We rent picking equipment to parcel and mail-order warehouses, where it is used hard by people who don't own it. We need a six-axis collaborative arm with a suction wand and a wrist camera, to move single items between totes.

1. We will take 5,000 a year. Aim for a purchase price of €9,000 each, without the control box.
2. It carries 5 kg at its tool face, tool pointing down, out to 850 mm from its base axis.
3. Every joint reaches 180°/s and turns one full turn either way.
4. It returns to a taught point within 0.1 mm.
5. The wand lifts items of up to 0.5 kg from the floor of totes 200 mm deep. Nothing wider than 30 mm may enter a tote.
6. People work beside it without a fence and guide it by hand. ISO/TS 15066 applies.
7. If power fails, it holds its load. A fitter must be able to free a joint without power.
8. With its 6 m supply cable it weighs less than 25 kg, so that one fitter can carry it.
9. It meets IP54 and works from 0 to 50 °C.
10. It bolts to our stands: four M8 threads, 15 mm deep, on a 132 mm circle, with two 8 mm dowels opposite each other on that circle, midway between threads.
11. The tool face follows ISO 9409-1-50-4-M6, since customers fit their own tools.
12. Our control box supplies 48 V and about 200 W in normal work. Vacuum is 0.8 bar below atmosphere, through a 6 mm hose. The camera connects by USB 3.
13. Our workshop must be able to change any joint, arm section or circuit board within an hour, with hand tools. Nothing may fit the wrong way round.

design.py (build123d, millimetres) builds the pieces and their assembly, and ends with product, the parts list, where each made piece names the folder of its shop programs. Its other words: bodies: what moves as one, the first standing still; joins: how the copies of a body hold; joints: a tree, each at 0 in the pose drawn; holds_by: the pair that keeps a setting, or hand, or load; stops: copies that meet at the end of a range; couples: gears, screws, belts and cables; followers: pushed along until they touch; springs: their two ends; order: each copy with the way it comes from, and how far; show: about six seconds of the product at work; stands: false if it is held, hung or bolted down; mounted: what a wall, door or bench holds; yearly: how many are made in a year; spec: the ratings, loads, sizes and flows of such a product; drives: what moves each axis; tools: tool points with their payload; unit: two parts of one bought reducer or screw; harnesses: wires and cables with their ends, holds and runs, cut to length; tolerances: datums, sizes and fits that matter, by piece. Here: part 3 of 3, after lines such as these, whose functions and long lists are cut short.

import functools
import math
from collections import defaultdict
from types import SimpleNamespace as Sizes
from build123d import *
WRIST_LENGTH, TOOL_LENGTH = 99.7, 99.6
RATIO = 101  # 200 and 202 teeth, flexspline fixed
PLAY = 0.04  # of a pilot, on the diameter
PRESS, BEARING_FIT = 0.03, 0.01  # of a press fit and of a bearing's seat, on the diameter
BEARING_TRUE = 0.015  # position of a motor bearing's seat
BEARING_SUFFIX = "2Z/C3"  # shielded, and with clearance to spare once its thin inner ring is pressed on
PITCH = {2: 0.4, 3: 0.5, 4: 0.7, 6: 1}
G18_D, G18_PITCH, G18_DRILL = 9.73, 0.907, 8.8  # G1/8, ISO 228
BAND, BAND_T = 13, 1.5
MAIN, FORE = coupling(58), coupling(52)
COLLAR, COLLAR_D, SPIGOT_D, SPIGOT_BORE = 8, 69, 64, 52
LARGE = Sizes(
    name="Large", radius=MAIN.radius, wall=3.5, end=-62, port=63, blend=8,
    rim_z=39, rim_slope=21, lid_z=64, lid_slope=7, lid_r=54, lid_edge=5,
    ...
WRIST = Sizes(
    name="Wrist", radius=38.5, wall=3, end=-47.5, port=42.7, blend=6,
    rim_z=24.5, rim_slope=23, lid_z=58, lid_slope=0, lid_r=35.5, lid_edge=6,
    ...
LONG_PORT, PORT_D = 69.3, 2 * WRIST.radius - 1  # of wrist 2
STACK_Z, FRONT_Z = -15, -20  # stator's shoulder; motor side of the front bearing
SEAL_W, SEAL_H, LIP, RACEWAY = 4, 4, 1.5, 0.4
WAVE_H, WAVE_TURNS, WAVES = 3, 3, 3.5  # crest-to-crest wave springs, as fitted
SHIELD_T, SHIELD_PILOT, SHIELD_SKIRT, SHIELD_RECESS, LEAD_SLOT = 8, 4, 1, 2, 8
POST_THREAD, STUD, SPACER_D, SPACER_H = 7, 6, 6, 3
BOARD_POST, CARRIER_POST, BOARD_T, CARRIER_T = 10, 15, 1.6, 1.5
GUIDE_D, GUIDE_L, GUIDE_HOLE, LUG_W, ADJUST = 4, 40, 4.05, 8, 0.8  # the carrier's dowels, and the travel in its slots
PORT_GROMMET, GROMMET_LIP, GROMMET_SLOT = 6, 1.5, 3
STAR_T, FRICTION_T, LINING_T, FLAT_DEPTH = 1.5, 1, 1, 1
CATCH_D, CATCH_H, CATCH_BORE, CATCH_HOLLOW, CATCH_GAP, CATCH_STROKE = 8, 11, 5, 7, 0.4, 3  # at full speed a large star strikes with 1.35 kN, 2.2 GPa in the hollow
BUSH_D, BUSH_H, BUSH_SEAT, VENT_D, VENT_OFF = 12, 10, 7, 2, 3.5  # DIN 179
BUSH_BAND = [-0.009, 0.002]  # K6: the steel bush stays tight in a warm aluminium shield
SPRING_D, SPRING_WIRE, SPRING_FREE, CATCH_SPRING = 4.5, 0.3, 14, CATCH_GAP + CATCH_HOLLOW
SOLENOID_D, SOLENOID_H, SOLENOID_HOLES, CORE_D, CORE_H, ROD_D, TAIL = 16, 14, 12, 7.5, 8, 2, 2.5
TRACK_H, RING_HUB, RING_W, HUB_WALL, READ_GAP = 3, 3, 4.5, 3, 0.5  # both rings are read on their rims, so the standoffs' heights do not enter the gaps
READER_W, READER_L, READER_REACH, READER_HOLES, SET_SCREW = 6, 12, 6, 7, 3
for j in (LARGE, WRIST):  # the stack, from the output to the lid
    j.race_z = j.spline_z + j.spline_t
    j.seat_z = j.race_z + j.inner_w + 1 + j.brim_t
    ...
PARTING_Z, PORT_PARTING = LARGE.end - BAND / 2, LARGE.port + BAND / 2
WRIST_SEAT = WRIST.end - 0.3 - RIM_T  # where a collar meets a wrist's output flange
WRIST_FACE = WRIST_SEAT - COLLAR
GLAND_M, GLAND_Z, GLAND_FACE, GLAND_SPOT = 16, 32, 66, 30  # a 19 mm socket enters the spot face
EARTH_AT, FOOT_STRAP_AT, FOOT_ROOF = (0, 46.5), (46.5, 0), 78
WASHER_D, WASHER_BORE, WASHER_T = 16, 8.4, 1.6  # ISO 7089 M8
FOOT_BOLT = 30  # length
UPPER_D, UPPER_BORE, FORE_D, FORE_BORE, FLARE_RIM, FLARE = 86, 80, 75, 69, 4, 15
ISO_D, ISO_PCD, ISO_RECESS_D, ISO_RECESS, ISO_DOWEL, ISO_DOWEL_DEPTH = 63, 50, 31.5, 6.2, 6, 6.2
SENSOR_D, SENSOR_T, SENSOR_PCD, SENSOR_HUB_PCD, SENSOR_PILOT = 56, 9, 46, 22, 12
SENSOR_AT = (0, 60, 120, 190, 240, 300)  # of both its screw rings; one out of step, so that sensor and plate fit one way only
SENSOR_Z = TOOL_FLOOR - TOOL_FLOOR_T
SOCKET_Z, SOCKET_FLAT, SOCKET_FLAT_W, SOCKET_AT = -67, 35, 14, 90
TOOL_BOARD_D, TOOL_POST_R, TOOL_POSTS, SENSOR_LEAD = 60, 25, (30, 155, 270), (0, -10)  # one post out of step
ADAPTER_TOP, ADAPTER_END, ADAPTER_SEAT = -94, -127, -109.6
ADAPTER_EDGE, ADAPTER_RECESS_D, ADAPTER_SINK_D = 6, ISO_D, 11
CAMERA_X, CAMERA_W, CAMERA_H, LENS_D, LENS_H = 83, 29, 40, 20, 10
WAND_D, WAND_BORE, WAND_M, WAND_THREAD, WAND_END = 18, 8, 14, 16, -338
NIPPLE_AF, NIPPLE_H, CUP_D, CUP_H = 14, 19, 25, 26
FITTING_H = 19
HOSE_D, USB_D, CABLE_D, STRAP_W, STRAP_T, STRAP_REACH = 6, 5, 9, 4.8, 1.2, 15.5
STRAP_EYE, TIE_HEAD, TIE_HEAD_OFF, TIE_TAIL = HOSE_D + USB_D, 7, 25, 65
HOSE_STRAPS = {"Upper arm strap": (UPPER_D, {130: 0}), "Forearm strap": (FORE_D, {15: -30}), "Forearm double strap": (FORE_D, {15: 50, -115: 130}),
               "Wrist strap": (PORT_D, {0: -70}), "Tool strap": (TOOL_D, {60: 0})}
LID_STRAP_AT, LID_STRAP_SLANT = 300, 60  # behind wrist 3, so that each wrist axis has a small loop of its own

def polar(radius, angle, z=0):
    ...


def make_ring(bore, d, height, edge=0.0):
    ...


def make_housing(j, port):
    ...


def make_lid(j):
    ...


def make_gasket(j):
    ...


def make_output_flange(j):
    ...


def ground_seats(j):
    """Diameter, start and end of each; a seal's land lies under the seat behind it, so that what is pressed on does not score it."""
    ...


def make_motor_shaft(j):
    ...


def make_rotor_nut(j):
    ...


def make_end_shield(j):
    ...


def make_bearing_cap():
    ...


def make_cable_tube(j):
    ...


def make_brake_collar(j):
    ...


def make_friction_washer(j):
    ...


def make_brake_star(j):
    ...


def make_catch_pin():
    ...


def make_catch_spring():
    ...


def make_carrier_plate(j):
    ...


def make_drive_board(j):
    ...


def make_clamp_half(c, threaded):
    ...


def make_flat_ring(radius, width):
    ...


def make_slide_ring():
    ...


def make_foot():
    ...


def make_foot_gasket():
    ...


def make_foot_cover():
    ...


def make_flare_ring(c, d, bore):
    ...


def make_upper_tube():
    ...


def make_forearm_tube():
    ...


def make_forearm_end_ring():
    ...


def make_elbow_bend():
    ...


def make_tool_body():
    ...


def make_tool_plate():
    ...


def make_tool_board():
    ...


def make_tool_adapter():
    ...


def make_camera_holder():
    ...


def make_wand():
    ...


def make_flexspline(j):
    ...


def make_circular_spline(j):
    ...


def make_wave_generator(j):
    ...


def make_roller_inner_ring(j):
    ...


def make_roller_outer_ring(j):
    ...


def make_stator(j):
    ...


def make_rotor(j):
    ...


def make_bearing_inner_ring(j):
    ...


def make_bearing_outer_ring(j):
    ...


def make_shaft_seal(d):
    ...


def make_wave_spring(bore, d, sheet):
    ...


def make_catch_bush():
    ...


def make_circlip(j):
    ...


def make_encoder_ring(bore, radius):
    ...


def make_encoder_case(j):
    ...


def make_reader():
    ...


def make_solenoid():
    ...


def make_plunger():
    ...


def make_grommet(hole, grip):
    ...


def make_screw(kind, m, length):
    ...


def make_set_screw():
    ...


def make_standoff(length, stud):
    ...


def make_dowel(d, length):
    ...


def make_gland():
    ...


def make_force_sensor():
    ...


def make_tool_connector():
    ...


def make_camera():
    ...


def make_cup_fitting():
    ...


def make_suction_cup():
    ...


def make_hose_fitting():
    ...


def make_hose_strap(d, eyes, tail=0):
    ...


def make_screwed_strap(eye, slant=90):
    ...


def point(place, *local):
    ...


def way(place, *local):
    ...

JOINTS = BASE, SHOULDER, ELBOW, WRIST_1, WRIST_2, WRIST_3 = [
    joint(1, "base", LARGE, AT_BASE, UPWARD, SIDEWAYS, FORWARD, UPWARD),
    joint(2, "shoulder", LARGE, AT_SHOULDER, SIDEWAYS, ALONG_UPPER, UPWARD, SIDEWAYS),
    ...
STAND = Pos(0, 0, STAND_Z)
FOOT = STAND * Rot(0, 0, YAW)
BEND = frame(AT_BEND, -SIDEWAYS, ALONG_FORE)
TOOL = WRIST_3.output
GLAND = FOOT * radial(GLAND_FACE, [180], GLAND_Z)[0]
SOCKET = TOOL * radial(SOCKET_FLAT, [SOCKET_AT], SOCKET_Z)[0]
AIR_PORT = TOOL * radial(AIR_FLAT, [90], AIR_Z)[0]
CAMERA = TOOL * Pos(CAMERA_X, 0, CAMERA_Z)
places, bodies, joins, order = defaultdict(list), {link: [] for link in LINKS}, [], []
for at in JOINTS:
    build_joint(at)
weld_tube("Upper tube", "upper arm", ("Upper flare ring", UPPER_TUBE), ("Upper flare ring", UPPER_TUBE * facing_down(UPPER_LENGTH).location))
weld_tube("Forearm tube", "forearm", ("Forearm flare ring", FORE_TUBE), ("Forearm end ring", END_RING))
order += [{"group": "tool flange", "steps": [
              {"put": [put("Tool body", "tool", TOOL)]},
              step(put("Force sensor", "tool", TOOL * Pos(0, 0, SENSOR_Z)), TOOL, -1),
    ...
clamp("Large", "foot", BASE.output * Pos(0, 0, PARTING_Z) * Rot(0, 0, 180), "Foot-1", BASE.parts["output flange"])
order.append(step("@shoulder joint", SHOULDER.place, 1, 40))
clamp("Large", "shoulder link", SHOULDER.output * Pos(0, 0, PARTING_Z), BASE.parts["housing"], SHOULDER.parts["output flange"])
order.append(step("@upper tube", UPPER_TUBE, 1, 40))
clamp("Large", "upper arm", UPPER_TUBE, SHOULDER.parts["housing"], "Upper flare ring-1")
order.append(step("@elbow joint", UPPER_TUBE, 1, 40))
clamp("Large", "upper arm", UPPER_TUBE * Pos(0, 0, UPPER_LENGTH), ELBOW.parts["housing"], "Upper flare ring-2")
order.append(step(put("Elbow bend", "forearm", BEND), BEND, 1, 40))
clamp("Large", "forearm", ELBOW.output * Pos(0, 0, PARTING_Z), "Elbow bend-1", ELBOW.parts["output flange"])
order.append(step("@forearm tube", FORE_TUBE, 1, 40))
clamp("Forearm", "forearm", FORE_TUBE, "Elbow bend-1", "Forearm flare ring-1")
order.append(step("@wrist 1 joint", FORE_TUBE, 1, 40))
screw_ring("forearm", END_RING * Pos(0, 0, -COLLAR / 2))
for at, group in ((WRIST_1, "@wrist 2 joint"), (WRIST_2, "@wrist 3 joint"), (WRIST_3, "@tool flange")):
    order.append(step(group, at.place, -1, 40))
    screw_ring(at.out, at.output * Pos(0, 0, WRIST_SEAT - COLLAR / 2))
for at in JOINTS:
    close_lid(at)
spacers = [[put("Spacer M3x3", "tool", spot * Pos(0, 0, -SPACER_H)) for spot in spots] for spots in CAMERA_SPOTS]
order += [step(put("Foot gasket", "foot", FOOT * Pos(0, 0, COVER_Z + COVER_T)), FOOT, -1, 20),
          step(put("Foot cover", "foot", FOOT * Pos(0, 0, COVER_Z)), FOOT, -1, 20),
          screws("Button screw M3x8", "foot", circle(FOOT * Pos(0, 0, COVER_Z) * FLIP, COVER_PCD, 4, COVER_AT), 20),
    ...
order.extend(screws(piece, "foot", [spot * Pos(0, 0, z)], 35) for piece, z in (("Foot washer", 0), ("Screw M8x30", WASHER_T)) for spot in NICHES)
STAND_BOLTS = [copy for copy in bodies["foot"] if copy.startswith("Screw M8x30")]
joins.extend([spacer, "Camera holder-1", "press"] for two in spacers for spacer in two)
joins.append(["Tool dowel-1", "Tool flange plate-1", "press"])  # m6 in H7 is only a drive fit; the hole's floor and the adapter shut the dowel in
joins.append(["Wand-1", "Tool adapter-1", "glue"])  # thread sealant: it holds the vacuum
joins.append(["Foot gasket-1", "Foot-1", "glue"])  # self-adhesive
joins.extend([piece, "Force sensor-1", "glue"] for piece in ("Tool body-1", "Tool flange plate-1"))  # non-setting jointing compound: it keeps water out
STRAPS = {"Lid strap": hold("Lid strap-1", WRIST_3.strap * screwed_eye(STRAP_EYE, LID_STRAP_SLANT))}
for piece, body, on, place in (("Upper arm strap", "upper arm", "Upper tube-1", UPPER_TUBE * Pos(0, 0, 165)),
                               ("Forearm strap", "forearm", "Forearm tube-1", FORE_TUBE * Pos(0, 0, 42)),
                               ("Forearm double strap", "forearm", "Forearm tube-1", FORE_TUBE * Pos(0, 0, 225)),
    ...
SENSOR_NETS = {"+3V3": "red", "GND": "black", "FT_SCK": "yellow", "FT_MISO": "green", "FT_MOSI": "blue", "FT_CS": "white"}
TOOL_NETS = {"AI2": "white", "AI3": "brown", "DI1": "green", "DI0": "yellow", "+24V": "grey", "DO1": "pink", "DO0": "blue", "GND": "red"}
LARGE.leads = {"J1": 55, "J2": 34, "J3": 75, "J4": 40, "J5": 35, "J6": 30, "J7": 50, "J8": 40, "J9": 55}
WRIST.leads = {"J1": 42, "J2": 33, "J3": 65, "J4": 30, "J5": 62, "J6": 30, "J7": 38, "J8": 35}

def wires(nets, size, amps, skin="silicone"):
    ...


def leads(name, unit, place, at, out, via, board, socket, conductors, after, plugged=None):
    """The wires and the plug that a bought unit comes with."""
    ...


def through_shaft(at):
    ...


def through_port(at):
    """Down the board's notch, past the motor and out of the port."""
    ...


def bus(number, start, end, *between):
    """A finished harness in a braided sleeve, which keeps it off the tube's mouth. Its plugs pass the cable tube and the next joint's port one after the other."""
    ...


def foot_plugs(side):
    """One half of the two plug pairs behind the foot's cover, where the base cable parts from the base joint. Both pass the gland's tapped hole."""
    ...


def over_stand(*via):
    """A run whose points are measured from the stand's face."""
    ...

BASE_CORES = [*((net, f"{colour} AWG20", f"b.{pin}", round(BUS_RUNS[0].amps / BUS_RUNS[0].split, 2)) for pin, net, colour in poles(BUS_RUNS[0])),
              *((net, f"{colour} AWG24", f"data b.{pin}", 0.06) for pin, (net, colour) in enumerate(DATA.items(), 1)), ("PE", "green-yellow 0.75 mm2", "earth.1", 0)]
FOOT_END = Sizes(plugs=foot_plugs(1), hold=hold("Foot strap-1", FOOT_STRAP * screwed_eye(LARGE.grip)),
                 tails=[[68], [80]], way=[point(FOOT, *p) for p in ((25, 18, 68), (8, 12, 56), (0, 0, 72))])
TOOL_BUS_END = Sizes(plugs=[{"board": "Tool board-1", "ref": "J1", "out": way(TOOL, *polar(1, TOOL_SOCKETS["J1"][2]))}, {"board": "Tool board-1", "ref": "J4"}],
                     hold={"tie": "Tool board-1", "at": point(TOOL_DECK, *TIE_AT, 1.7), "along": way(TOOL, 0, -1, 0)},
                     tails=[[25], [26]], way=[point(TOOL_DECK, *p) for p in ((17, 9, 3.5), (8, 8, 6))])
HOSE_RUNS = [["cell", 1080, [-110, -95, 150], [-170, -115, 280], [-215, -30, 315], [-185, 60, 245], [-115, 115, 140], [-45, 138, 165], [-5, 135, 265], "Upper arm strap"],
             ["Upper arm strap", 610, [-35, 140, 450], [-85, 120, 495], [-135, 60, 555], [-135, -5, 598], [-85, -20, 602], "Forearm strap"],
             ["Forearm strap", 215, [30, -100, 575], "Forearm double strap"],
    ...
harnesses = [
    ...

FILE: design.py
    {"name": "base cable", "after": "Foot-1",  # it comes with its gland on, which is then slid up and screwed in; cut off outside it
     "ends": {"box": {"by": "open", "at": point(GLAND, -20, 0, 170), "out": way(GLAND, 0, 0, -1)},
              "a": {"by": "strip", "at": point(GLAND, 0, 0, -20), "along": way(GLAND, 0, 0, -1)},
              "earth": {"on": "Earth screw-1", "by": "ring M3", "at": point(FOOT, *EARTH_AT, FOOT_ROOF), "out": way(FOOT, -0.5, -1, 0), "row": [0, 0, -1]},
              # the two housings go on at the bench, once the gland is threaded
              **{kind + "b": {**plug, "mates": f"bus to base.{kind}a", "fitted_in_place": True} for kind, plug in zip(("", "data "), foot_plugs(-1))}},
     "holds": {"gland": {"by": "Cable gland-1", "at": point(GLAND, 0, 0, 8), "along": way(GLAND, 0, 0, -1), "after": "Cable gland-1"}},
     "runs": [["box", 165, "gland", 28, "a", 105, "b"], {"via": ["a", 92, "data b"], "cover": "twisted"}, ["a", 85, "earth"]],
     # 6 m of it lose 4% at 12 A
     "cables": [{"kind": "9x0.5 screened cable with one twisted pair", "d": CABLE_D, "from": "box", "to": "a", "cores": [[net, str(core), str(core), colour, amps] for core, (net, colour, _, amps) in enumerate(BASE_CORES, 1)]}],
     "wires": [[net, f"a.{core}", pin, colour, amps] for core, (net, colour, pin, amps) in enumerate(BASE_CORES, 1)]},
    bus(0, FOOT_END, through_shaft(BASE)),
    bus(1, through_port(BASE), through_shaft(SHOULDER)),
    bus(2, through_port(SHOULDER), through_port(ELBOW)),
    bus(3, through_shaft(ELBOW), through_port(WRIST_1), point(BEND, 15, 0, -15)),
    bus(4, through_shaft(WRIST_1), through_port(WRIST_2)),
    bus(5, through_shaft(WRIST_2), through_port(WRIST_3)),
    bus(6, through_shaft(WRIST_3), TOOL_BUS_END),
    leads("force sensor", "Force sensor-1", TOOL, (*SENSOR_LEAD, SENSOR_Z), (0, 0, 1), [32, point(TOOL, *SENSOR_LEAD, SOCKET_Z)], "Tool board-1", "J2", wires(SENSOR_NETS, "AWG30", 0.05), "Tool board-1"),
    leads("tool connector", "Tool connector-1", SOCKET, (0, 0, -4), (0, 0, -1), [28], "Tool board-1", "J3", wires(TOOL_NETS, "AWG28", 0.6), "Tool connector-1"),
    {"name": "vacuum hose and camera cable",  # they go on under the table to the cell's vacuum valve and computer; cut off there
     "ends": {"cell": {"by": "open", "at": point(STAND, -85, -50, 10), "out": [-0.2, -0.3, 1]},
              "wand": {"on": "Hose fitting-1", "by": "fitting", "at": point(AIR_PORT, 0, 0, FITTING_H), "out": way(AIR_PORT, 0, 0, 1)},
              "camera": {"on": "Camera-1", "by": "USB-C", "at": point(CAMERA, 5, 0, CAMERA_H), "out": way(CAMERA, 0, 0, 1), "row": way(CAMERA, 0, 1, 0)}},
     "holds": STRAPS,
     "runs": [*({"via": over_stand(*via), "cover": "white ties"} for via in HOSE_RUNS),
              over_stand("Tool strap", 165, [375, -88, 550], [366, -50, 555], [355, -55, 574], "wand"),
              over_stand("Tool strap", 255, [392, -98, 566], [440, -100, 570], [478, -112, 595], [485, -122, 628], [462, -134, 642], "camera")],
     "cables": [{"kind": "blue PU hose 6x4", "d": HOSE_D, "from": "cell", "to": "wand"}, {"kind": "black active USB 3 robot cable, AWG20 power cores", "d": USB_D, "from": "cell", "to": "camera", "amps": 0.6}]}]

if __name__ == "__main__":
    def copies(piece, shape):
        return [place * shape for place in places[piece]]

    assembly = Compound(children=[
        *copies("Foot", make_foot()),  # Foot
        *copies("Foot cover", make_foot_cover()),  # Foot cover
        *copies("Foot gasket", make_foot_gasket()),  # Foot gasket
        *copies("Large housing", make_housing(LARGE, LARGE.port)),  # Large housing
        *copies("Large lid", make_lid(LARGE)),  # Large lid
        *copies("Large gasket", make_gasket(LARGE)),  # Large gasket
        *copies("Large output flange", make_output_flange(LARGE)),  # Large output flange
        *copies("Large motor shaft", make_motor_shaft(LARGE)),  # Large motor shaft
        *copies("Large rotor nut", make_rotor_nut(LARGE)),  # Large rotor nut
        *copies("Large end shield", make_end_shield(LARGE)),  # Large end shield
        *copies("Large bearing cap", make_bearing_cap()),  # Large bearing cap
        *copies("Large cable tube", make_cable_tube(LARGE)),  # Large cable tube
        *copies("Large brake collar", make_brake_collar(LARGE)),  # Large brake collar
        *copies("Large brake star", make_brake_star(LARGE)),  # Large brake star
        *copies("Large carrier plate", make_carrier_plate(LARGE)),  # Large carrier plate
        *copies("Large drive board", make_drive_board(LARGE)),  # Large drive board
        *copies("Large flexspline", make_flexspline(LARGE)),  # Large flexspline
        *copies("Large crossed roller outer ring", make_roller_outer_ring(LARGE)),  # Large crossed roller outer ring
        *copies("Large crossed roller inner ring", make_roller_inner_ring(LARGE)),  # Large crossed roller inner ring
        *copies("Large circular spline", make_circular_spline(LARGE)),  # Large circular spline
        *copies("Large wave generator", make_wave_generator(LARGE)),  # Large wave generator
        *copies("Large motor stator", make_stator(LARGE)),  # Large motor stator
        *copies("Large motor rotor", make_rotor(LARGE)),  # Large motor rotor
        *copies("Large bearing inner ring", make_bearing_inner_ring(LARGE)),  # Large bearing inner ring
        *copies("Large bearing outer ring", make_bearing_outer_ring(LARGE)),  # Large bearing outer ring
        *copies("Large circlip", make_circlip(LARGE)),  # Large circlip
        *copies("Large shaft seal", make_shaft_seal(LARGE.shaft_d)),  # Large shaft seal
        *copies("Large nose seal", make_shaft_seal(LARGE.nose_d)),  # Large nose seal
        *copies("Large preload spring", make_wave_spring(LARGE.bearing_split + 2, LARGE.bearing_d - 0.4, LARGE.preload_t)),  # Large preload spring
        *copies("Large brake spring", make_wave_spring(LARGE.shaft_d + 0.2, LARGE.friction_d, LARGE.wave_t)),  # Large brake spring
        *copies("Large friction washer", make_friction_washer(LARGE)),  # Large friction washer
        *copies("Large brake lining", make_ring(LARGE.shaft_d + 0.2, LARGE.friction_d, LINING_T)),  # Large brake lining
        *copies("Large motor encoder ring", make_encoder_ring(LARGE.nose_d, LARGE.motor_ring_r)),  # Large motor encoder ring
        *copies("Large output encoder", make_encoder_case(LARGE)),  # Large output encoder
        *copies("Large output encoder hub", make_encoder_ring(LARGE.tube_d, LARGE.hub_r)),  # Large output encoder hub
        *copies("Large port grommet", make_grommet(PORT_GROMMET, LARGE.grip)),  # Large port grommet
        *copies("Large grommet", make_grommet(LARGE.grommet, LARGE.grip)),  # Large grommet
        *copies("Wrist housing", make_housing(WRIST, WRIST.port)),  # Wrist housing
        *copies("Wrist lid", make_lid(WRIST)),  # Wrist lid
        *copies("Wrist gasket", make_gasket(WRIST)),  # Wrist gasket
        *copies("Wrist output flange", make_output_flange(WRIST)),  # Wrist output flange
        *copies("Wrist motor shaft", make_motor_shaft(WRIST)),  # Wrist motor shaft
        *copies("Wrist rotor nut", make_rotor_nut(WRIST)),  # Wrist rotor nut
        *copies("Wrist end shield", make_end_shield(WRIST)),  # Wrist end shield
        *copies("Wrist cable tube", make_cable_tube(WRIST)),  # Wrist cable tube
        *copies("Wrist brake collar", make_brake_collar(WRIST)),  # Wrist brake collar
        *copies("Wrist brake star", make_brake_star(WRIST)),  # Wrist brake star
        *copies("Wrist carrier plate", make_carrier_plate(WRIST)),  # Wrist carrier plate
        *copies("Wrist drive board", make_drive_board(WRIST)),  # Wrist drive board
        *copies("Wrist flexspline", make_flexspline(WRIST)),  # Wrist flexspline
        *copies("Wrist crossed roller outer ring", make_roller_outer_ring(WRIST)),  # Wrist crossed roller outer ring
        *copies("Wrist crossed roller inner ring", make_roller_inner_ring(WRIST)),  # Wrist crossed roller inner ring
        *copies("Wrist circular spline", make_circular_spline(WRIST)),  # Wrist circular spline
        *copies("Wrist wave generator", make_wave_generator(WRIST)),  # Wrist wave generator
        *copies("Wrist motor stator", make_stator(WRIST)),  # Wrist motor stator
        *copies("Wrist motor rotor", make_rotor(WRIST)),  # Wrist motor rotor
        *copies("Wrist bearing inner ring", make_bearing_inner_ring(WRIST)),  # Wrist bearing inner ring
        *copies("Wrist bearing outer ring", make_bearing_outer_ring(WRIST)),  # Wrist bearing outer ring
        *copies("Wrist circlip", make_circlip(WRIST)),  # Wrist circlip
        *copies("Wrist shaft seal", make_shaft_seal(WRIST.shaft_d)),  # Wrist shaft seal
        *copies("Wrist nose seal", make_shaft_seal(WRIST.nose_d)),  # Wrist nose seal
        *copies("Wrist joint seal", make_shaft_seal(SPIGOT_D)),  # Wrist joint seal
        *copies("Wrist preload spring", make_wave_spring(WRIST.bearing_split + 2, WRIST.bearing_d - 0.4, WRIST.preload_t)),  # Wrist preload spring
        *copies("Wrist brake spring", make_wave_spring(WRIST.shaft_d + 0.2, WRIST.friction_d, WRIST.wave_t)),  # Wrist brake spring
        *copies("Wrist friction washer", make_friction_washer(WRIST)),  # Wrist friction washer
        *copies("Wrist brake lining", make_ring(WRIST.shaft_d + 0.2, WRIST.friction_d, LINING_T)),  # Wrist brake lining
        *copies("Wrist motor encoder ring", make_encoder_ring(WRIST.nose_d, WRIST.motor_ring_r)),  # Wrist motor encoder ring
        *copies("Wrist output encoder", make_encoder_case(WRIST)),  # Wrist output encoder
        *copies("Wrist output encoder hub", make_encoder_ring(WRIST.tube_d, WRIST.hub_r)),  # Wrist output encoder hub
        *copies("Wrist port grommet", make_grommet(PORT_GROMMET, WRIST.grip)),  # Wrist port grommet
        *copies("Wrist grommet", make_grommet(WRIST.grommet, WRIST.grip)),  # Wrist grommet
        *copies("Long wrist housing", make_housing(WRIST, LONG_PORT)),  # Long wrist housing
        *copies("Upper tube", make_upper_tube()),  # Upper tube
        *copies("Upper flare ring", make_flare_ring(MAIN, UPPER_D, UPPER_BORE)),  # Upper flare ring
        *copies("Elbow bend", make_elbow_bend()),  # Elbow bend
        *copies("Forearm tube", make_forearm_tube()),  # Forearm tube
        *copies("Forearm flare ring", make_flare_ring(FORE, FORE_D, FORE_BORE)),  # Forearm flare ring
        *copies("Forearm end ring", make_forearm_end_ring()),  # Forearm end ring
        *copies("Large tapped clamp", make_clamp_half(MAIN, True)),  # Large tapped clamp
        *copies("Large bored clamp", make_clamp_half(MAIN, False)),  # Large bored clamp
        *copies("Large flat ring", make_flat_ring(MAIN.radius, BAND)),  # Large flat ring
        *copies("Forearm tapped clamp", make_clamp_half(FORE, True)),  # Forearm tapped clamp
        *copies("Forearm bored clamp", make_clamp_half(FORE, False)),  # Forearm bored clamp
        *copies("Forearm flat ring", make_flat_ring(FORE.radius, BAND)),  # Forearm flat ring
        *copies("Wrist flat ring", make_flat_ring(WRIST.radius, COLLAR)),  # Wrist flat ring

        *copies("Slide ring", make_slide_ring()),  # Slide ring
        *copies("Catch pin", make_catch_pin()),  # Catch pin
        *copies("Catch bush", make_catch_bush()),  # Catch bush
        *copies("Catch spring", make_catch_spring()),  # Catch spring
        *copies("Tool body", make_tool_body()),  # Tool body
        *copies("Tool board", make_tool_board()),  # Tool board
        *copies("Tool adapter", make_tool_adapter()),  # Tool adapter
        *copies("Camera holder", make_camera_holder()),  # Camera holder
        *copies("Wand", make_wand()),  # Wand
        *copies("Force sensor", make_force_sensor()),  # Force sensor
        *copies("Tool connector", make_tool_connector()),  # Tool connector
        *copies("Camera", make_camera()),  # Camera
        *copies("Cup fitting", make_cup_fitting()),  # Cup fitting
        *copies("Suction cup", make_suction_cup()),  # Suction cup
        *copies("Hose fitting", make_hose_fitting()),  # Hose fitting
        *copies("Upper arm strap", make_hose_strap(*HOSE_STRAPS["Upper arm strap"])),  # Upper arm strap
        *copies("Forearm strap", make_hose_strap(*HOSE_STRAPS["Forearm strap"])),  # Forearm strap
        *copies("Forearm double strap", make_hose_strap(*HOSE_STRAPS["Forearm double strap"], TIE_TAIL)),  # Forearm double strap
        *copies("Wrist strap", make_hose_strap(*HOSE_STRAPS["Wrist strap"])),  # Wrist strap
        *copies("Lid strap", make_screwed_strap(STRAP_EYE, LID_STRAP_SLANT)),  # Lid strap
        *copies("Foot strap", make_screwed_strap(LARGE.grip)),  # Foot strap
        *copies("Tool strap", make_hose_strap(*HOSE_STRAPS["Tool strap"])),  # Tool strap
        *copies("Tool flange plate", make_tool_plate()),  # Tool flange plate
        *copies("Motor reader", make_reader()),  # Motor reader
        *copies("Brake solenoid", make_solenoid()),  # Brake solenoid
        *copies("Solenoid plunger", make_plunger()),  # Solenoid plunger
        *copies("Cable gland", make_gland()),  # Cable gland
        *copies("Tool dowel", make_dowel(ISO_DOWEL, 12)),  # Tool dowel
        *copies("Carrier dowel", make_dowel(GUIDE_D, GUIDE_L)),  # Carrier dowel
        *copies("Foot washer", make_ring(WASHER_BORE, WASHER_D, WASHER_T)),  # Foot washer
        *copies("Earth screw", make_screw("ISO7380", 3, 6)),  # Earth screw
        *copies("Shield standoff", make_standoff(BOARD_POST, SHIELD_T + STUD)),  # Shield standoff
        *copies("Spacer M3x3", make_ring(3.2, SPACER_D, SPACER_H)),  # Spacer M3x3
        *copies("Standoff M3x6", make_standoff(6, STUD)),  # Standoff M3x6
        *copies("Standoff M3x10", make_standoff(10, STUD)),  # Standoff M3x10
        *copies("Standoff M3x15", make_standoff(15, STUD)),  # Standoff M3x15
        *copies("Screw M2x4", make_screw("ISO4762", 2, 4)),  # Screw M2x4
        *copies("Set screw M2x3", make_set_screw()),  # Set screw M2x3
        *copies("Screw M3x16", make_screw("ISO4762", 3, 16)),  # Screw M3x16
        *copies("Screw M3x20", make_screw("ISO4762", 3, 20)),  # Screw M3x20
        *copies("Screw M3x40", make_screw("ISO4762", 3, 40)),  # Screw M3x40
        *copies("Screw M4x20", make_screw("ISO4762", 4, 20)),  # Screw M4x20
        *copies("Screw M4x25", make_screw("ISO4762", 4, 25)),  # Screw M4x25
        *copies("Screw M6x16", make_screw("ISO4762", 6, 16)),  # Screw M6x16
        *copies("Screw M8x30", make_screw("ISO4762", 8, FOOT_BOLT)),  # Screw M8x30
        *copies("Button screw M3x10", make_screw("ISO7380", 3, 10)),  # Button screw M3x10
        *copies("Button screw M3x6", make_screw("ISO7380", 3, 6)),  # Button screw M3x6
        *copies("Button screw M3x8", make_screw("ISO7380", 3, 8)),  # Button screw M3x8
        *copies("Countersunk screw M3x8", make_screw("ISO10642", 3, 8)),  # Countersunk screw M3x8
    ])


# ---- The list of pieces
def made(name, material, finish, **more):
    return {name: {"folder": name.lower().replace(" ", "_"), "material": material, "finish": finish, **more}}


def unit(name, bought, material, finish, grams, **more):
    return {name: {"bought": bought, "material": material, "finish": finish, "grams": grams, **more}}


def thread(d, start, end, male=False, pitch=None):
    return {"male": male, "d": d, "pitch": pitch or PITCH[d], "from": list(start), "to": list(end)}


def standoff(name, length, stud):
    return unit(name, f"male-female hexagon standoff M3 x {length} + {stud}, 5.5 across flats, steel", "steel", "zinc steel", round(0.17 * length + 0.05 * stud, 1),
                threads=[thread(3, (0, 0, 0), (0, 0, -stud), True), thread(3, (0, 0, length), (0, 0, max(length - STUD, 0.5)))])


def pair(apart, depth):
    return [thread(2, (0, y, 0), (0, y, -depth)) for y in (-apart / 2, apart / 2)]


GREY, BLUE, TEAL, SILVER = "#808185 paint", "#9fcbe3 plastic", "#17495a plastic", "aluminium"
# rated: the gear's limit for the mean torque; peak: for starts and stops; gear: its nominal torque at 2000 rpm
# a slipping brake thrusts the cam toward the gear: 190 N in a large joint, whose rear bearing is located both ways, and 53 N in a wrist, under its preload
LARGE.sheet = Sizes(rated=108, peak=150, gear=67, motor=1.9, preload=150, brake_newtons=190, grams=(150, 410, 330, 180, 190, 330, 270))
WRIST.sheet = Sizes(rated=11, peak=28, gear=7.8, motor=0.42, preload=80, brake_newtons=45, grams=(45, 150, 105, 42, 36, 85, 70))
# 26 W for 0.2 s give 840 ampere-turns: 1.7 N across the open gap, against the catch spring's 0.45 N; shut, 0.7 W hold 4 N against its 0.8 N
SOLENOID_OHMS = 90
SOLENOID = f"push solenoid 48 V, {SOLENOID_OHMS} ohm, 10% duty, held at 0.7 W, {SOLENOID_D} x {SOLENOID_H}, stroke {CATCH_STROKE}, through rod"


def joint_pieces(j):
    n, (hat, outer, inner, spline, cam, stator, rotor) = j.name, j.sheet.grams
    gear = f"strain wave reducer, open unit {j.gear}, {RATIO} to 1, {j.sheet.gear} N m, hat type with O-rings and sealed crossed roller bearing"
    motor = f"frameless torque motor {j.stator_d} x {j.stack}, bore {j.rotor_bore}, {j.sheet.motor} N m, 48 V"  # stack and hub to order
    encoder = f"bearingless absolute magnetic encoder {j.encoder_d:g}, two opposed read heads, radial gap 0.3 to 0.7, 20 bit, BiSS-C, 3.3 V, with leads and plug"
    holes = [polar(j.spline_pcd / 2, k * 360 / j.screws)[:2] for k in range(j.screws)]
    big = j is LARGE
    return {
        **made(f"{n} housing", "aluminium A356", GREY),
        **made(f"{n} lid", "PC-ABS", BLUE),
        **made(f"{n} gasket", "foam", "black rubber"),  # closed-cell EPDM
        **made(f"{n} output flange", "aluminium 7075-T6", SILVER),
        **made(f"{n} motor shaft", "alloy steel 42CrMo4", "bright steel", threads=[thread(j.nut_m, (0, 0, j.rear_z), (0, 0, j.nut_z), True, 1)]),
        **made(f"{n} rotor nut", "aluminium 7075-T6", SILVER, threads=[thread(j.nut_m, (0, 0, 0), (0, 0, j.nut_t), False, 1)]),
        **made(f"{n} end shield", "aluminium 6061-T6", SILVER),
        **made(f"{n} cable tube", "aluminium 6061-T6", SILVER),
        **made(f"{n} brake collar", "stainless steel 303", "stainless steel"),
        **made(f"{n} friction washer", "stainless steel 304", "stainless steel"),
        **made(f"{n} brake star", "steel C45", "grey steel"),
        **made(f"{n} carrier plate", "stainless steel 304", "stainless steel"),
        **made(f"{n} drive board", "FR4", "green"),
        **unit(f"{n} flexspline", gear, "alloy steel", "grey steel", hat),
        **unit(f"{n} crossed roller outer ring", gear, "bearing steel", "ground steel", outer),
        **unit(f"{n} crossed roller inner ring", gear, "bearing steel", "ground steel", inner, threads=[thread(j.screw, (*p, j.race_z), (*p, j.race_z + 8)) for p in holes]),
        **unit(f"{n} circular spline", gear, "ductile iron", "grey steel", spline),
        **unit(f"{n} wave generator", gear, "alloy steel", "bright steel", cam, threads=[thread(3, (x, 0, j.spline_z + 0.7), (x, 0, j.race_z)) for x in (-j.puller_pcd / 2, j.puller_pcd / 2)]),
        **unit(f"{n} motor stator", motor, "electrical steel and copper", "copper", stator),
        **unit(f"{n} motor rotor", motor, "steel and neodymium", "nickel", rotor),
        f"{n} bearing inner ring": {"bought": f"BEARING {j.bearing}", "suffix": BEARING_SUFFIX},
        f"{n} bearing outer ring": {"bought": f"BEARING {j.bearing}", "suffix": BEARING_SUFFIX},
        **unit(f"{n} shaft seal", f"rotary shaft seal {j.shaft_d} x {j.shaft_d + 2 * SEAL_H} x {SEAL_W}, nbr", "rubber NBR", "black rubber", 3 if big else 2),
        **unit(f"{n} nose seal", f"rotary shaft seal {j.nose_d} x {j.nose_d + 2 * SEAL_H} x {SEAL_W}, nbr", "rubber NBR", "black rubber", 3 if big else 2),
        **unit(f"{n} preload spring", f"crest-to-crest wave spring for bearing {j.bearing}, {j.sheet.preload} N at {WAVE_H} mm, free {8 if big else 6} mm", "spring steel", "bright steel",
               3.8 if big else 1.2, flexible=True),
        **unit(f"{n} brake spring", f"crest-to-crest wave spring {j.shaft_d} x {j.friction_d} x {j.wave_t}, {j.sheet.brake_newtons} N at {WAVE_H} mm, free {7.5 if big else 7} mm", "spring steel", "bright steel",
               4.3 if big else 1, flexible=True),
        **unit(f"{n} brake lining", f"friction lining ring {j.shaft_d} x {j.friction_d} x {LINING_T} for a dry slip clutch, friction 0.35", "phenolic laminate", "dark brown plastic", 0.9 if big else 0.4),
        **unit(f"{n} circlip", f"shaft circlip DIN 471 {j.shaft_d} x {j.clip_t}, groove {j.clip_groove} x {j.clip_t + 0.1:g}", "spring steel", "blackened spring steel", 1.9 if big else 0.8, flexible=True),
        **unit(f"{n} motor encoder ring", f"magnetic encoder ring {2 * j.motor_ring_r:g}, bore {j.nose_d}", "stainless steel", "black magnetic track on steel", 17 if big else 12,
               threads=[thread(2, (-j.motor_ring_r, 0, RING_HUB / 2), (-j.nose_d / 2, 0, RING_HUB / 2))]),
        **unit(f"{n} output encoder", encoder, "aluminium", "black paint", 8 if big else 6,
               threads=[thread(2, polar(j.encoder_pcd / 2, a), polar(j.encoder_pcd / 2, a, -4)) for a in (0, 120, 240)]),
        **unit(f"{n} output encoder hub", f"magnetic encoder ring {2 * j.hub_r:g}, bore {j.tube_d}", "stainless steel", "black magnetic track on steel", 9 if big else 6,
               threads=[thread(2, (-j.hub_r, 0, RING_HUB / 2), (-j.tube_d / 2, 0, RING_HUB / 2))]),
        **unit(f"{n} grommet", f"slit rubber strain relief grommet for a {j.grommet} mm hole, bore {j.grip}, 1.5 mm panel", "rubber", "black rubber", 2 if big else 1, flexible=True),
        **unit(f"{n} port grommet", f"slit rubber strain relief grommet for a {PORT_GROMMET} mm hole, bore {j.grip}, 1.5 mm panel", "rubber", "black rubber", 0.3, flexible=True)}


pieces = {
    **made("Foot", "aluminium 6061-T6", SILVER),
    **made("Foot cover", "aluminium 5052-H32", SILVER),
    **made("Foot gasket", "rubber NBR", "black rubber"),
    **joint_pieces(LARGE),
    **joint_pieces(WRIST),
    **made("Large bearing cap", "stainless steel 304", "stainless steel"),
    **made("Long wrist housing", "aluminium A356", GREY),
    **made("Upper tube", "aluminium 6061-T6", SILVER),
    **made("Upper flare ring", "aluminium 6061-T6", SILVER),
    **made("Elbow bend", "aluminium A356", GREY),
    **made("Forearm tube", "aluminium 6061-T6", SILVER),
    **made("Forearm flare ring", "aluminium 6061-T6", SILVER),
    **made("Forearm end ring", "aluminium 6061-T6", SILVER),
    **made("Large tapped clamp", "aluminium 7075-T6", SILVER),
    **made("Large bored clamp", "aluminium 7075-T6", SILVER),
    **made("Forearm tapped clamp", "aluminium 7075-T6", SILVER),
    **made("Forearm bored clamp", "aluminium 7075-T6", SILVER),
    **made("Large flat ring", "rubber NBR", "black rubber"),
    **made("Forearm flat ring", "rubber NBR", "black rubber"),
    **made("Wrist flat ring", "rubber NBR", "black rubber"),
    **made("Slide ring", "PTFE", "white plastic", flexible=True),
    **made("Catch pin", "alloy steel 42CrMo4", "ground steel"),
    **made("Catch spring", "spring steel", "bright steel"),
    **made("Tool body", "aluminium 6061-T6", SILVER),
    **made("Tool flange plate", "aluminium 7075-T6", SILVER),
    **made("Tool board", "FR4", "green"),
    **made("Tool adapter", "aluminium 6061-T6", "#17495a anodised aluminium", threads=[thread(WAND_M, (0, 0, ADAPTER_END), (0, 0, ADAPTER_END + WAND_THREAD + 2), False, 1)]),
    **made("Camera holder", "ABS", TEAL),
    **made("Wand", "aluminium 7075-T6", "#35323a anodised aluminium", threads=[thread(WAND_M, (0, 0, ADAPTER_END + WAND_THREAD), (0, 0, ADAPTER_END + 2), True, 1)]),
    **unit("Wrist joint seal", f"rotary shaft seal {SPIGOT_D} x {SPIGOT_D + 2 * SEAL_H} x {SEAL_W}, springless, greased, nbr", "rubber NBR", "black rubber", 5),
    **unit("Catch bush", f"hardened and ground bush DIN 179 A {CATCH_D} x {BUSH_D} x {BUSH_H}", "hardened steel", "ground steel", 5),
    **unit("Motor reader", "magnetic motor encoder read head on its bracket, radial gap 0.3 to 0.7, 1 mm of end float each way, BiSS-C, 3.3 V, with leads and plug", "PA6-GF30", "black plastic", 2, threads=pair(READER_HOLES, 4)),
    **unit("Brake solenoid", SOLENOID, "steel", "zinc steel", 16, threads=pair(SOLENOID_HOLES, 4)),
    **unit("Solenoid plunger", SOLENOID, "steel", "steel", 3),
    **unit("Force sensor", "six-axis force torque sensor, 300 N, 20 N m, sealed, with leads, one thread of each ring 10 degrees out of step, to order", "aluminium", SILVER, 55,
           threads=[thread(3, polar(d / 2, turn * a, z), polar(d / 2, turn * a, z + deep))
                    for d, z, deep, turn in ((SENSOR_PCD, 0, -6.5, 1), (SENSOR_HUB_PCD, -SENSOR_T, 6.5, -1)) for a in SENSOR_AT]),
    **unit("Tool connector", "M8 panel connector, 8 pins, with leads and dust cap", "brass", "nickel", 6, threads=[thread(8, (0, 0, 0), (0, 0, -4), True, 0.5)]),
    **unit("Camera", "USB 3 camera with lens, USB-C socket and two through holes, one 4 mm higher, to order, 5 V 3 W", "aluminium", "black paint", 70),
    **unit("Cup fitting", "bellows suction cup 25 mm, 2.5 folds, G1/8 male, 17 N", "brass", "brass", 24, threads=[thread(G18_D, (0, 0, 0), (0, 0, 7.5), True, G18_PITCH)]),
    **unit("Suction cup", "bellows suction cup 25 mm, 2.5 folds, G1/8 male, 17 N", "silicone rubber", "#12a37a rubber", 3, flexible=True),
    **unit("Hose fitting", "push-in fitting G1/8, 6 mm tube, straight, 10 bar", "brass", "nickel", 11, threads=[thread(G18_D, (0, 0, 0), (0, 0, -6), True, G18_PITCH)]),
    **{name: {"bought": f"cable tie {length} x 4.8, with a hose loop", "material": "PA6", "finish": f"{colour} plastic", "grams": 2, "flexible": True}
       for name, length, colour in (("Upper arm strap", 370, "black"), ("Forearm strap", 330, "black"), ("Wrist strap", 330, "black"), ("Tool strap", 330, "white"))},
    **unit("Forearm double strap", "cable tie 330 x 4.8, with two hose loops", "PA6", "black plastic", 2.3, flexible=True),
    **unit("Lid strap", "cable tie 100 x 4.8 with a mounting head for M3", "PA6", "black plastic", 0.5, flexible=True),
    **unit("Foot strap", "cable tie 100 x 4.8 with a mounting head for M3", "PA6", "black plastic", 0.5, flexible=True),
    # its spring ring earths the cable's screen all round; the foot's thread and spot face are masked from the anodising
    **unit("Cable gland", "EMC cable gland M16 x 1.5 with screen contact spring, nickel-plated brass, for 5 to 10 mm", "brass", "nickel", 28, threads=[thread(GLAND_M, (0, 0, 0), (0, 0, -8), True, 1.5)]),
    "Carrier dowel": {"bought": f"ISO2338 {GUIDE_D}x{GUIDE_L}"},
    "Foot washer": {"bought": "ISO7089 M8"},
    "Tool dowel": {"bought": "ISO2338 6x12"},
    "Earth screw": {"bought": "ISO7380 M3x6"},
    **standoff("Shield standoff", BOARD_POST, SHIELD_T + STUD),  # with a long stud, to order
    **unit("Spacer M3x3", "aluminium round spacer M3 x 3, plain, outside 6", "aluminium", SILVER, 0.2),
    **standoff("Standoff M3x6", 6, STUD),
    **standoff("Standoff M3x10", 10, STUD),
    **standoff("Standoff M3x15", 15, STUD),
    # standoffs and screws come with a dry locking patch, all but those of the lids (0.4 N m); the earth screw bears on a spot masked from the anodising
    **{name: {"bought": f"{standard} {name.split()[-1]}"} for name in places
       for kind, standard in (("Screw", "ISO4762"), ("Button", "ISO7380"), ("Countersunk", "ISO10642"), ("Set screw", "ISO4026")) if name.startswith(kind)}}


def fits(*seats, datums=()):
    """Each seat by its diameter as drawn, a point or a height on its axis, its band and, if it must run true with the datums, its position."""
    features = [{"d": d, "at": list(at) if isinstance(at, tuple) else [0, 0, at], **dict(zip(("size", "position"), held))} for d, at, *held in seats]
    return {"features": features, **({"datums": [list(p) for p in datums]} if datums else {})}


def housing_fits(j, port):
    """The seats of stator and bearing are bored in one set-up: with the end shield they put the rigid cam 0.027 off the gear's seat at worst."""
    return fits((j.gear_seat, j.outer_z, "H7"), (j.stator_d, 0, "JS6", 0.02), (j.bearing_d, FRONT_Z - 3, "H6", BEARING_TRUE), *[(SPIGOT_D, (port, 0, 0), "H8")] * (j is WRIST),
                datums=[polar(j.gear_pcd / 2, 180 / j.screws, j.seat_z), (0, j.gear_seat / 2, j.outer_z)])


def joint_fits(j):
    n, tube_seat, coupled = j.name, j.hub_z + j.tube_seat / 2, (2 * MAIN.pilot, PARTING_Z + 1, "H8") if j is LARGE else (SPIGOT_D - PLAY, WRIST_SEAT - 1, "h7")
    pilot_d, pressed_d = j.stator_d + PRESS, j.tube_d + PRESS
    return {f"{n} housing": housing_fits(j, j.port),
            f"{n} end shield": fits((pilot_d, j.sleeve_z - 1, "js6"), (j.bearing_d, j.sleeve_z + 2, "H6", BEARING_TRUE), (BUSH_D, polar(j.catch_r, j.catch_at, j.deck_z - 3), BUSH_BAND),
                                    *[(GUIDE_D, polar(j.post_r, a, j.deck_z - 3), "JS6", 0.05) for a in j.dowels],
                                    datums=[(0, -j.sleeve_r, j.sleeve_z), (0, -pilot_d / 2, j.sleeve_z - 1)]),
            f"{n} output flange": fits((j.spline_d, j.spline_z + 1, "H7"), (j.tube_d, tube_seat, "JS6", 0.02), coupled,
                                       datums=[polar(j.spline_pcd / 2, 180 / j.screws, j.spline_z), (0, j.spline_d / 2, j.spline_z + 1)]),
            f"{n} cable tube": fits((pressed_d, tube_seat, "js6"), (j.tube_d - PLAY / 2, j.board_z, "js7", 0.05), datums=[(0, pressed_d / 2 + 1, j.hub_z), (0, pressed_d / 2, tube_seat)]),
            f"{n} motor shaft": fits(*[(d, start + 1, "js5") for d, start, _ in map(ground_seats(j).get, ("cam", "front bearing", "rear bearing"))])}


tolerances = {**joint_fits(LARGE), **joint_fits(WRIST), "Long wrist housing": housing_fits(WRIST, LONG_PORT),
              "Forearm end ring": fits((SPIGOT_D - PLAY, -1, "h7")),
              "Tool body": fits((SPIGOT_D, WRIST_FACE, "H8"), (SENSOR_D, SENSOR_Z - 1, "H8")),
              "Tool flange plate": fits((ISO_D - PLAY / 2, ISO_RECESS - TOOL_LENGTH, "js7"), (ISO_RECESS_D, 2 - TOOL_LENGTH, "H7")),
              "Tool adapter": fits((ADAPTER_RECESS_D, 2 - TOOL_LENGTH, "H7"))}


def pose(base, shoulder, elbow, tilt=0, turn=0):
    return {"base": base, "shoulder": shoulder, "elbow": elbow, "wrist 1": -shoulder - elbow, "wrist 2": tilt, "wrist 3": turn}


product = {
    "name": "UR5e collaborative robot arm with suction wand for bin picking",
    "yearly": 5000,
    "pieces": pieces,
    "tolerances": tolerances,
    "bodies": bodies,
    "joins": joins,
    "joints": [
        # the controller's two turns, without hard stops; its collision check ends the elbow about 160 degrees either side of straight
        *[{"name": at.name, "type": "hinge", "on": at.on, "moves": at.moves, "at": at.place.position, "axis": at.axis, "range": [-360, 360]} for at in JOINTS],
        *[{"name": f"{at.name} rotor", "type": "hinge", "on": at.home, "moves": f"{at.name} rotor", "at": at.place.position, "axis": at.axis} for at in JOINTS],
        # two linings at a friction of 0.3 to 0.4 slip at 1.7 to 2.3 N m, in the wrist at 0.28 to 0.37: over the held load, under the gear's momentary limit
        *[{"name": f"{at.name} slip clutch", "type": "hinge", "on": f"{at.name} rotor", "moves": f"{at.name} star", "at": at.place.position, "axis": at.axis,
           "holds_by": [at.parts["brake lining"], at.parts["brake star"]]} for at in JOINTS],
        *[{"name": f"{at.name} {part}", "type": "slide", "on": at.home, "moves": f"{at.name} {part}", "at": at.catch.position, "axis": way(at.place, 0, 0, 1), "range": [0, CATCH_STROKE]}
          for at in JOINTS for part in ("plunger", "catch")]],
    "couples": [{"follows": f"{at.name} rotor", "drive": at.name, "ratio": RATIO if at.home == at.on else -RATIO,
                 "between": [at.parts["wave generator"], at.parts["circular spline" if at.home == at.on else "flexspline"]], "unit": True} for at in JOINTS],
    "followers": [{"joint": f"{at.name} catch", "between": [at.parts["catch"], at.parts["plunger"]], "toward": 1} for at in JOINTS],
    "springs": [{"copy": at.parts["spring"], "from": [at.home, point(at.catch, 0, 0, 0)], "to": [f"{at.name} catch", point(at.catch, 0, 0, CATCH_SPRING)]} for at in JOINTS],
    "stops": [{"joint": f"{at.name} plunger", "at": end, "between": [at.parts["plunger"], at.parts["solenoid"]]} for at in JOINTS for end in (0, CATCH_STROKE)],
    "drives": [
        *[{"joint": at.name, "by": [at.parts["motor stator"], at.parts["motor rotor"]], "rated": at.size.sheet.rated, "peak": at.size.sheet.peak, "speed": 180, "brake": True} for at in JOINTS],
        *[{"joint": f"{at.name} plunger", "by": [at.parts["solenoid"], at.parts["plunger"]], "rated": 1.5, "peak": 3, "speed": 100} for at in JOINTS]],
    "tools": [{"on": "Tool flange plate-1", "at": point(TOOL, 0, 0, -TOOL_LENGTH), "payload_kg": 5}],  # the arm's; this cup lifts items to 0.8 kg
    "harnesses": harnesses,
    "order": order,
    "show": [
        {"move": pose(-48, 22, -8, 0, -40), "seconds": 1}, {"move": pose(-48, 30, 16, 0, -40), "seconds": 0.9}, {"move": pose(-48, 20, -12, 20, 0), "seconds": 0.9},
        {"move": pose(8, 34, -22, 0, 60), "seconds": 1.2}, {"move": pose(8, 42, 2, 0, 60), "seconds": 0.9}, {"move": pose(0, 0, 0), "seconds": 1.1},
        {"move": {f"{at.name} plunger": CATCH_STROKE for at in JOINTS}, "seconds": 0.2}],
    "stands": False,
    "mounted": ["Foot-1", *STAND_BOLTS],
    "spec": {"grams": 19850, "volts": 48, "watts": 200, "ip": 54, "celsius": [0, 50], "mates": [["Foot-1", "PCD 132"], ["Tool flange plate-1", "PCD 50"]],
             "flows": [{"of": "air", "bar": 0.8, "in": point(TOOL, 0, 0, WAND_END - NIPPLE_H), "out": point(AIR_PORT, 0, 0, FITTING_H - 2), "bore": 3.5}]},  # bar under the atmosphere
}
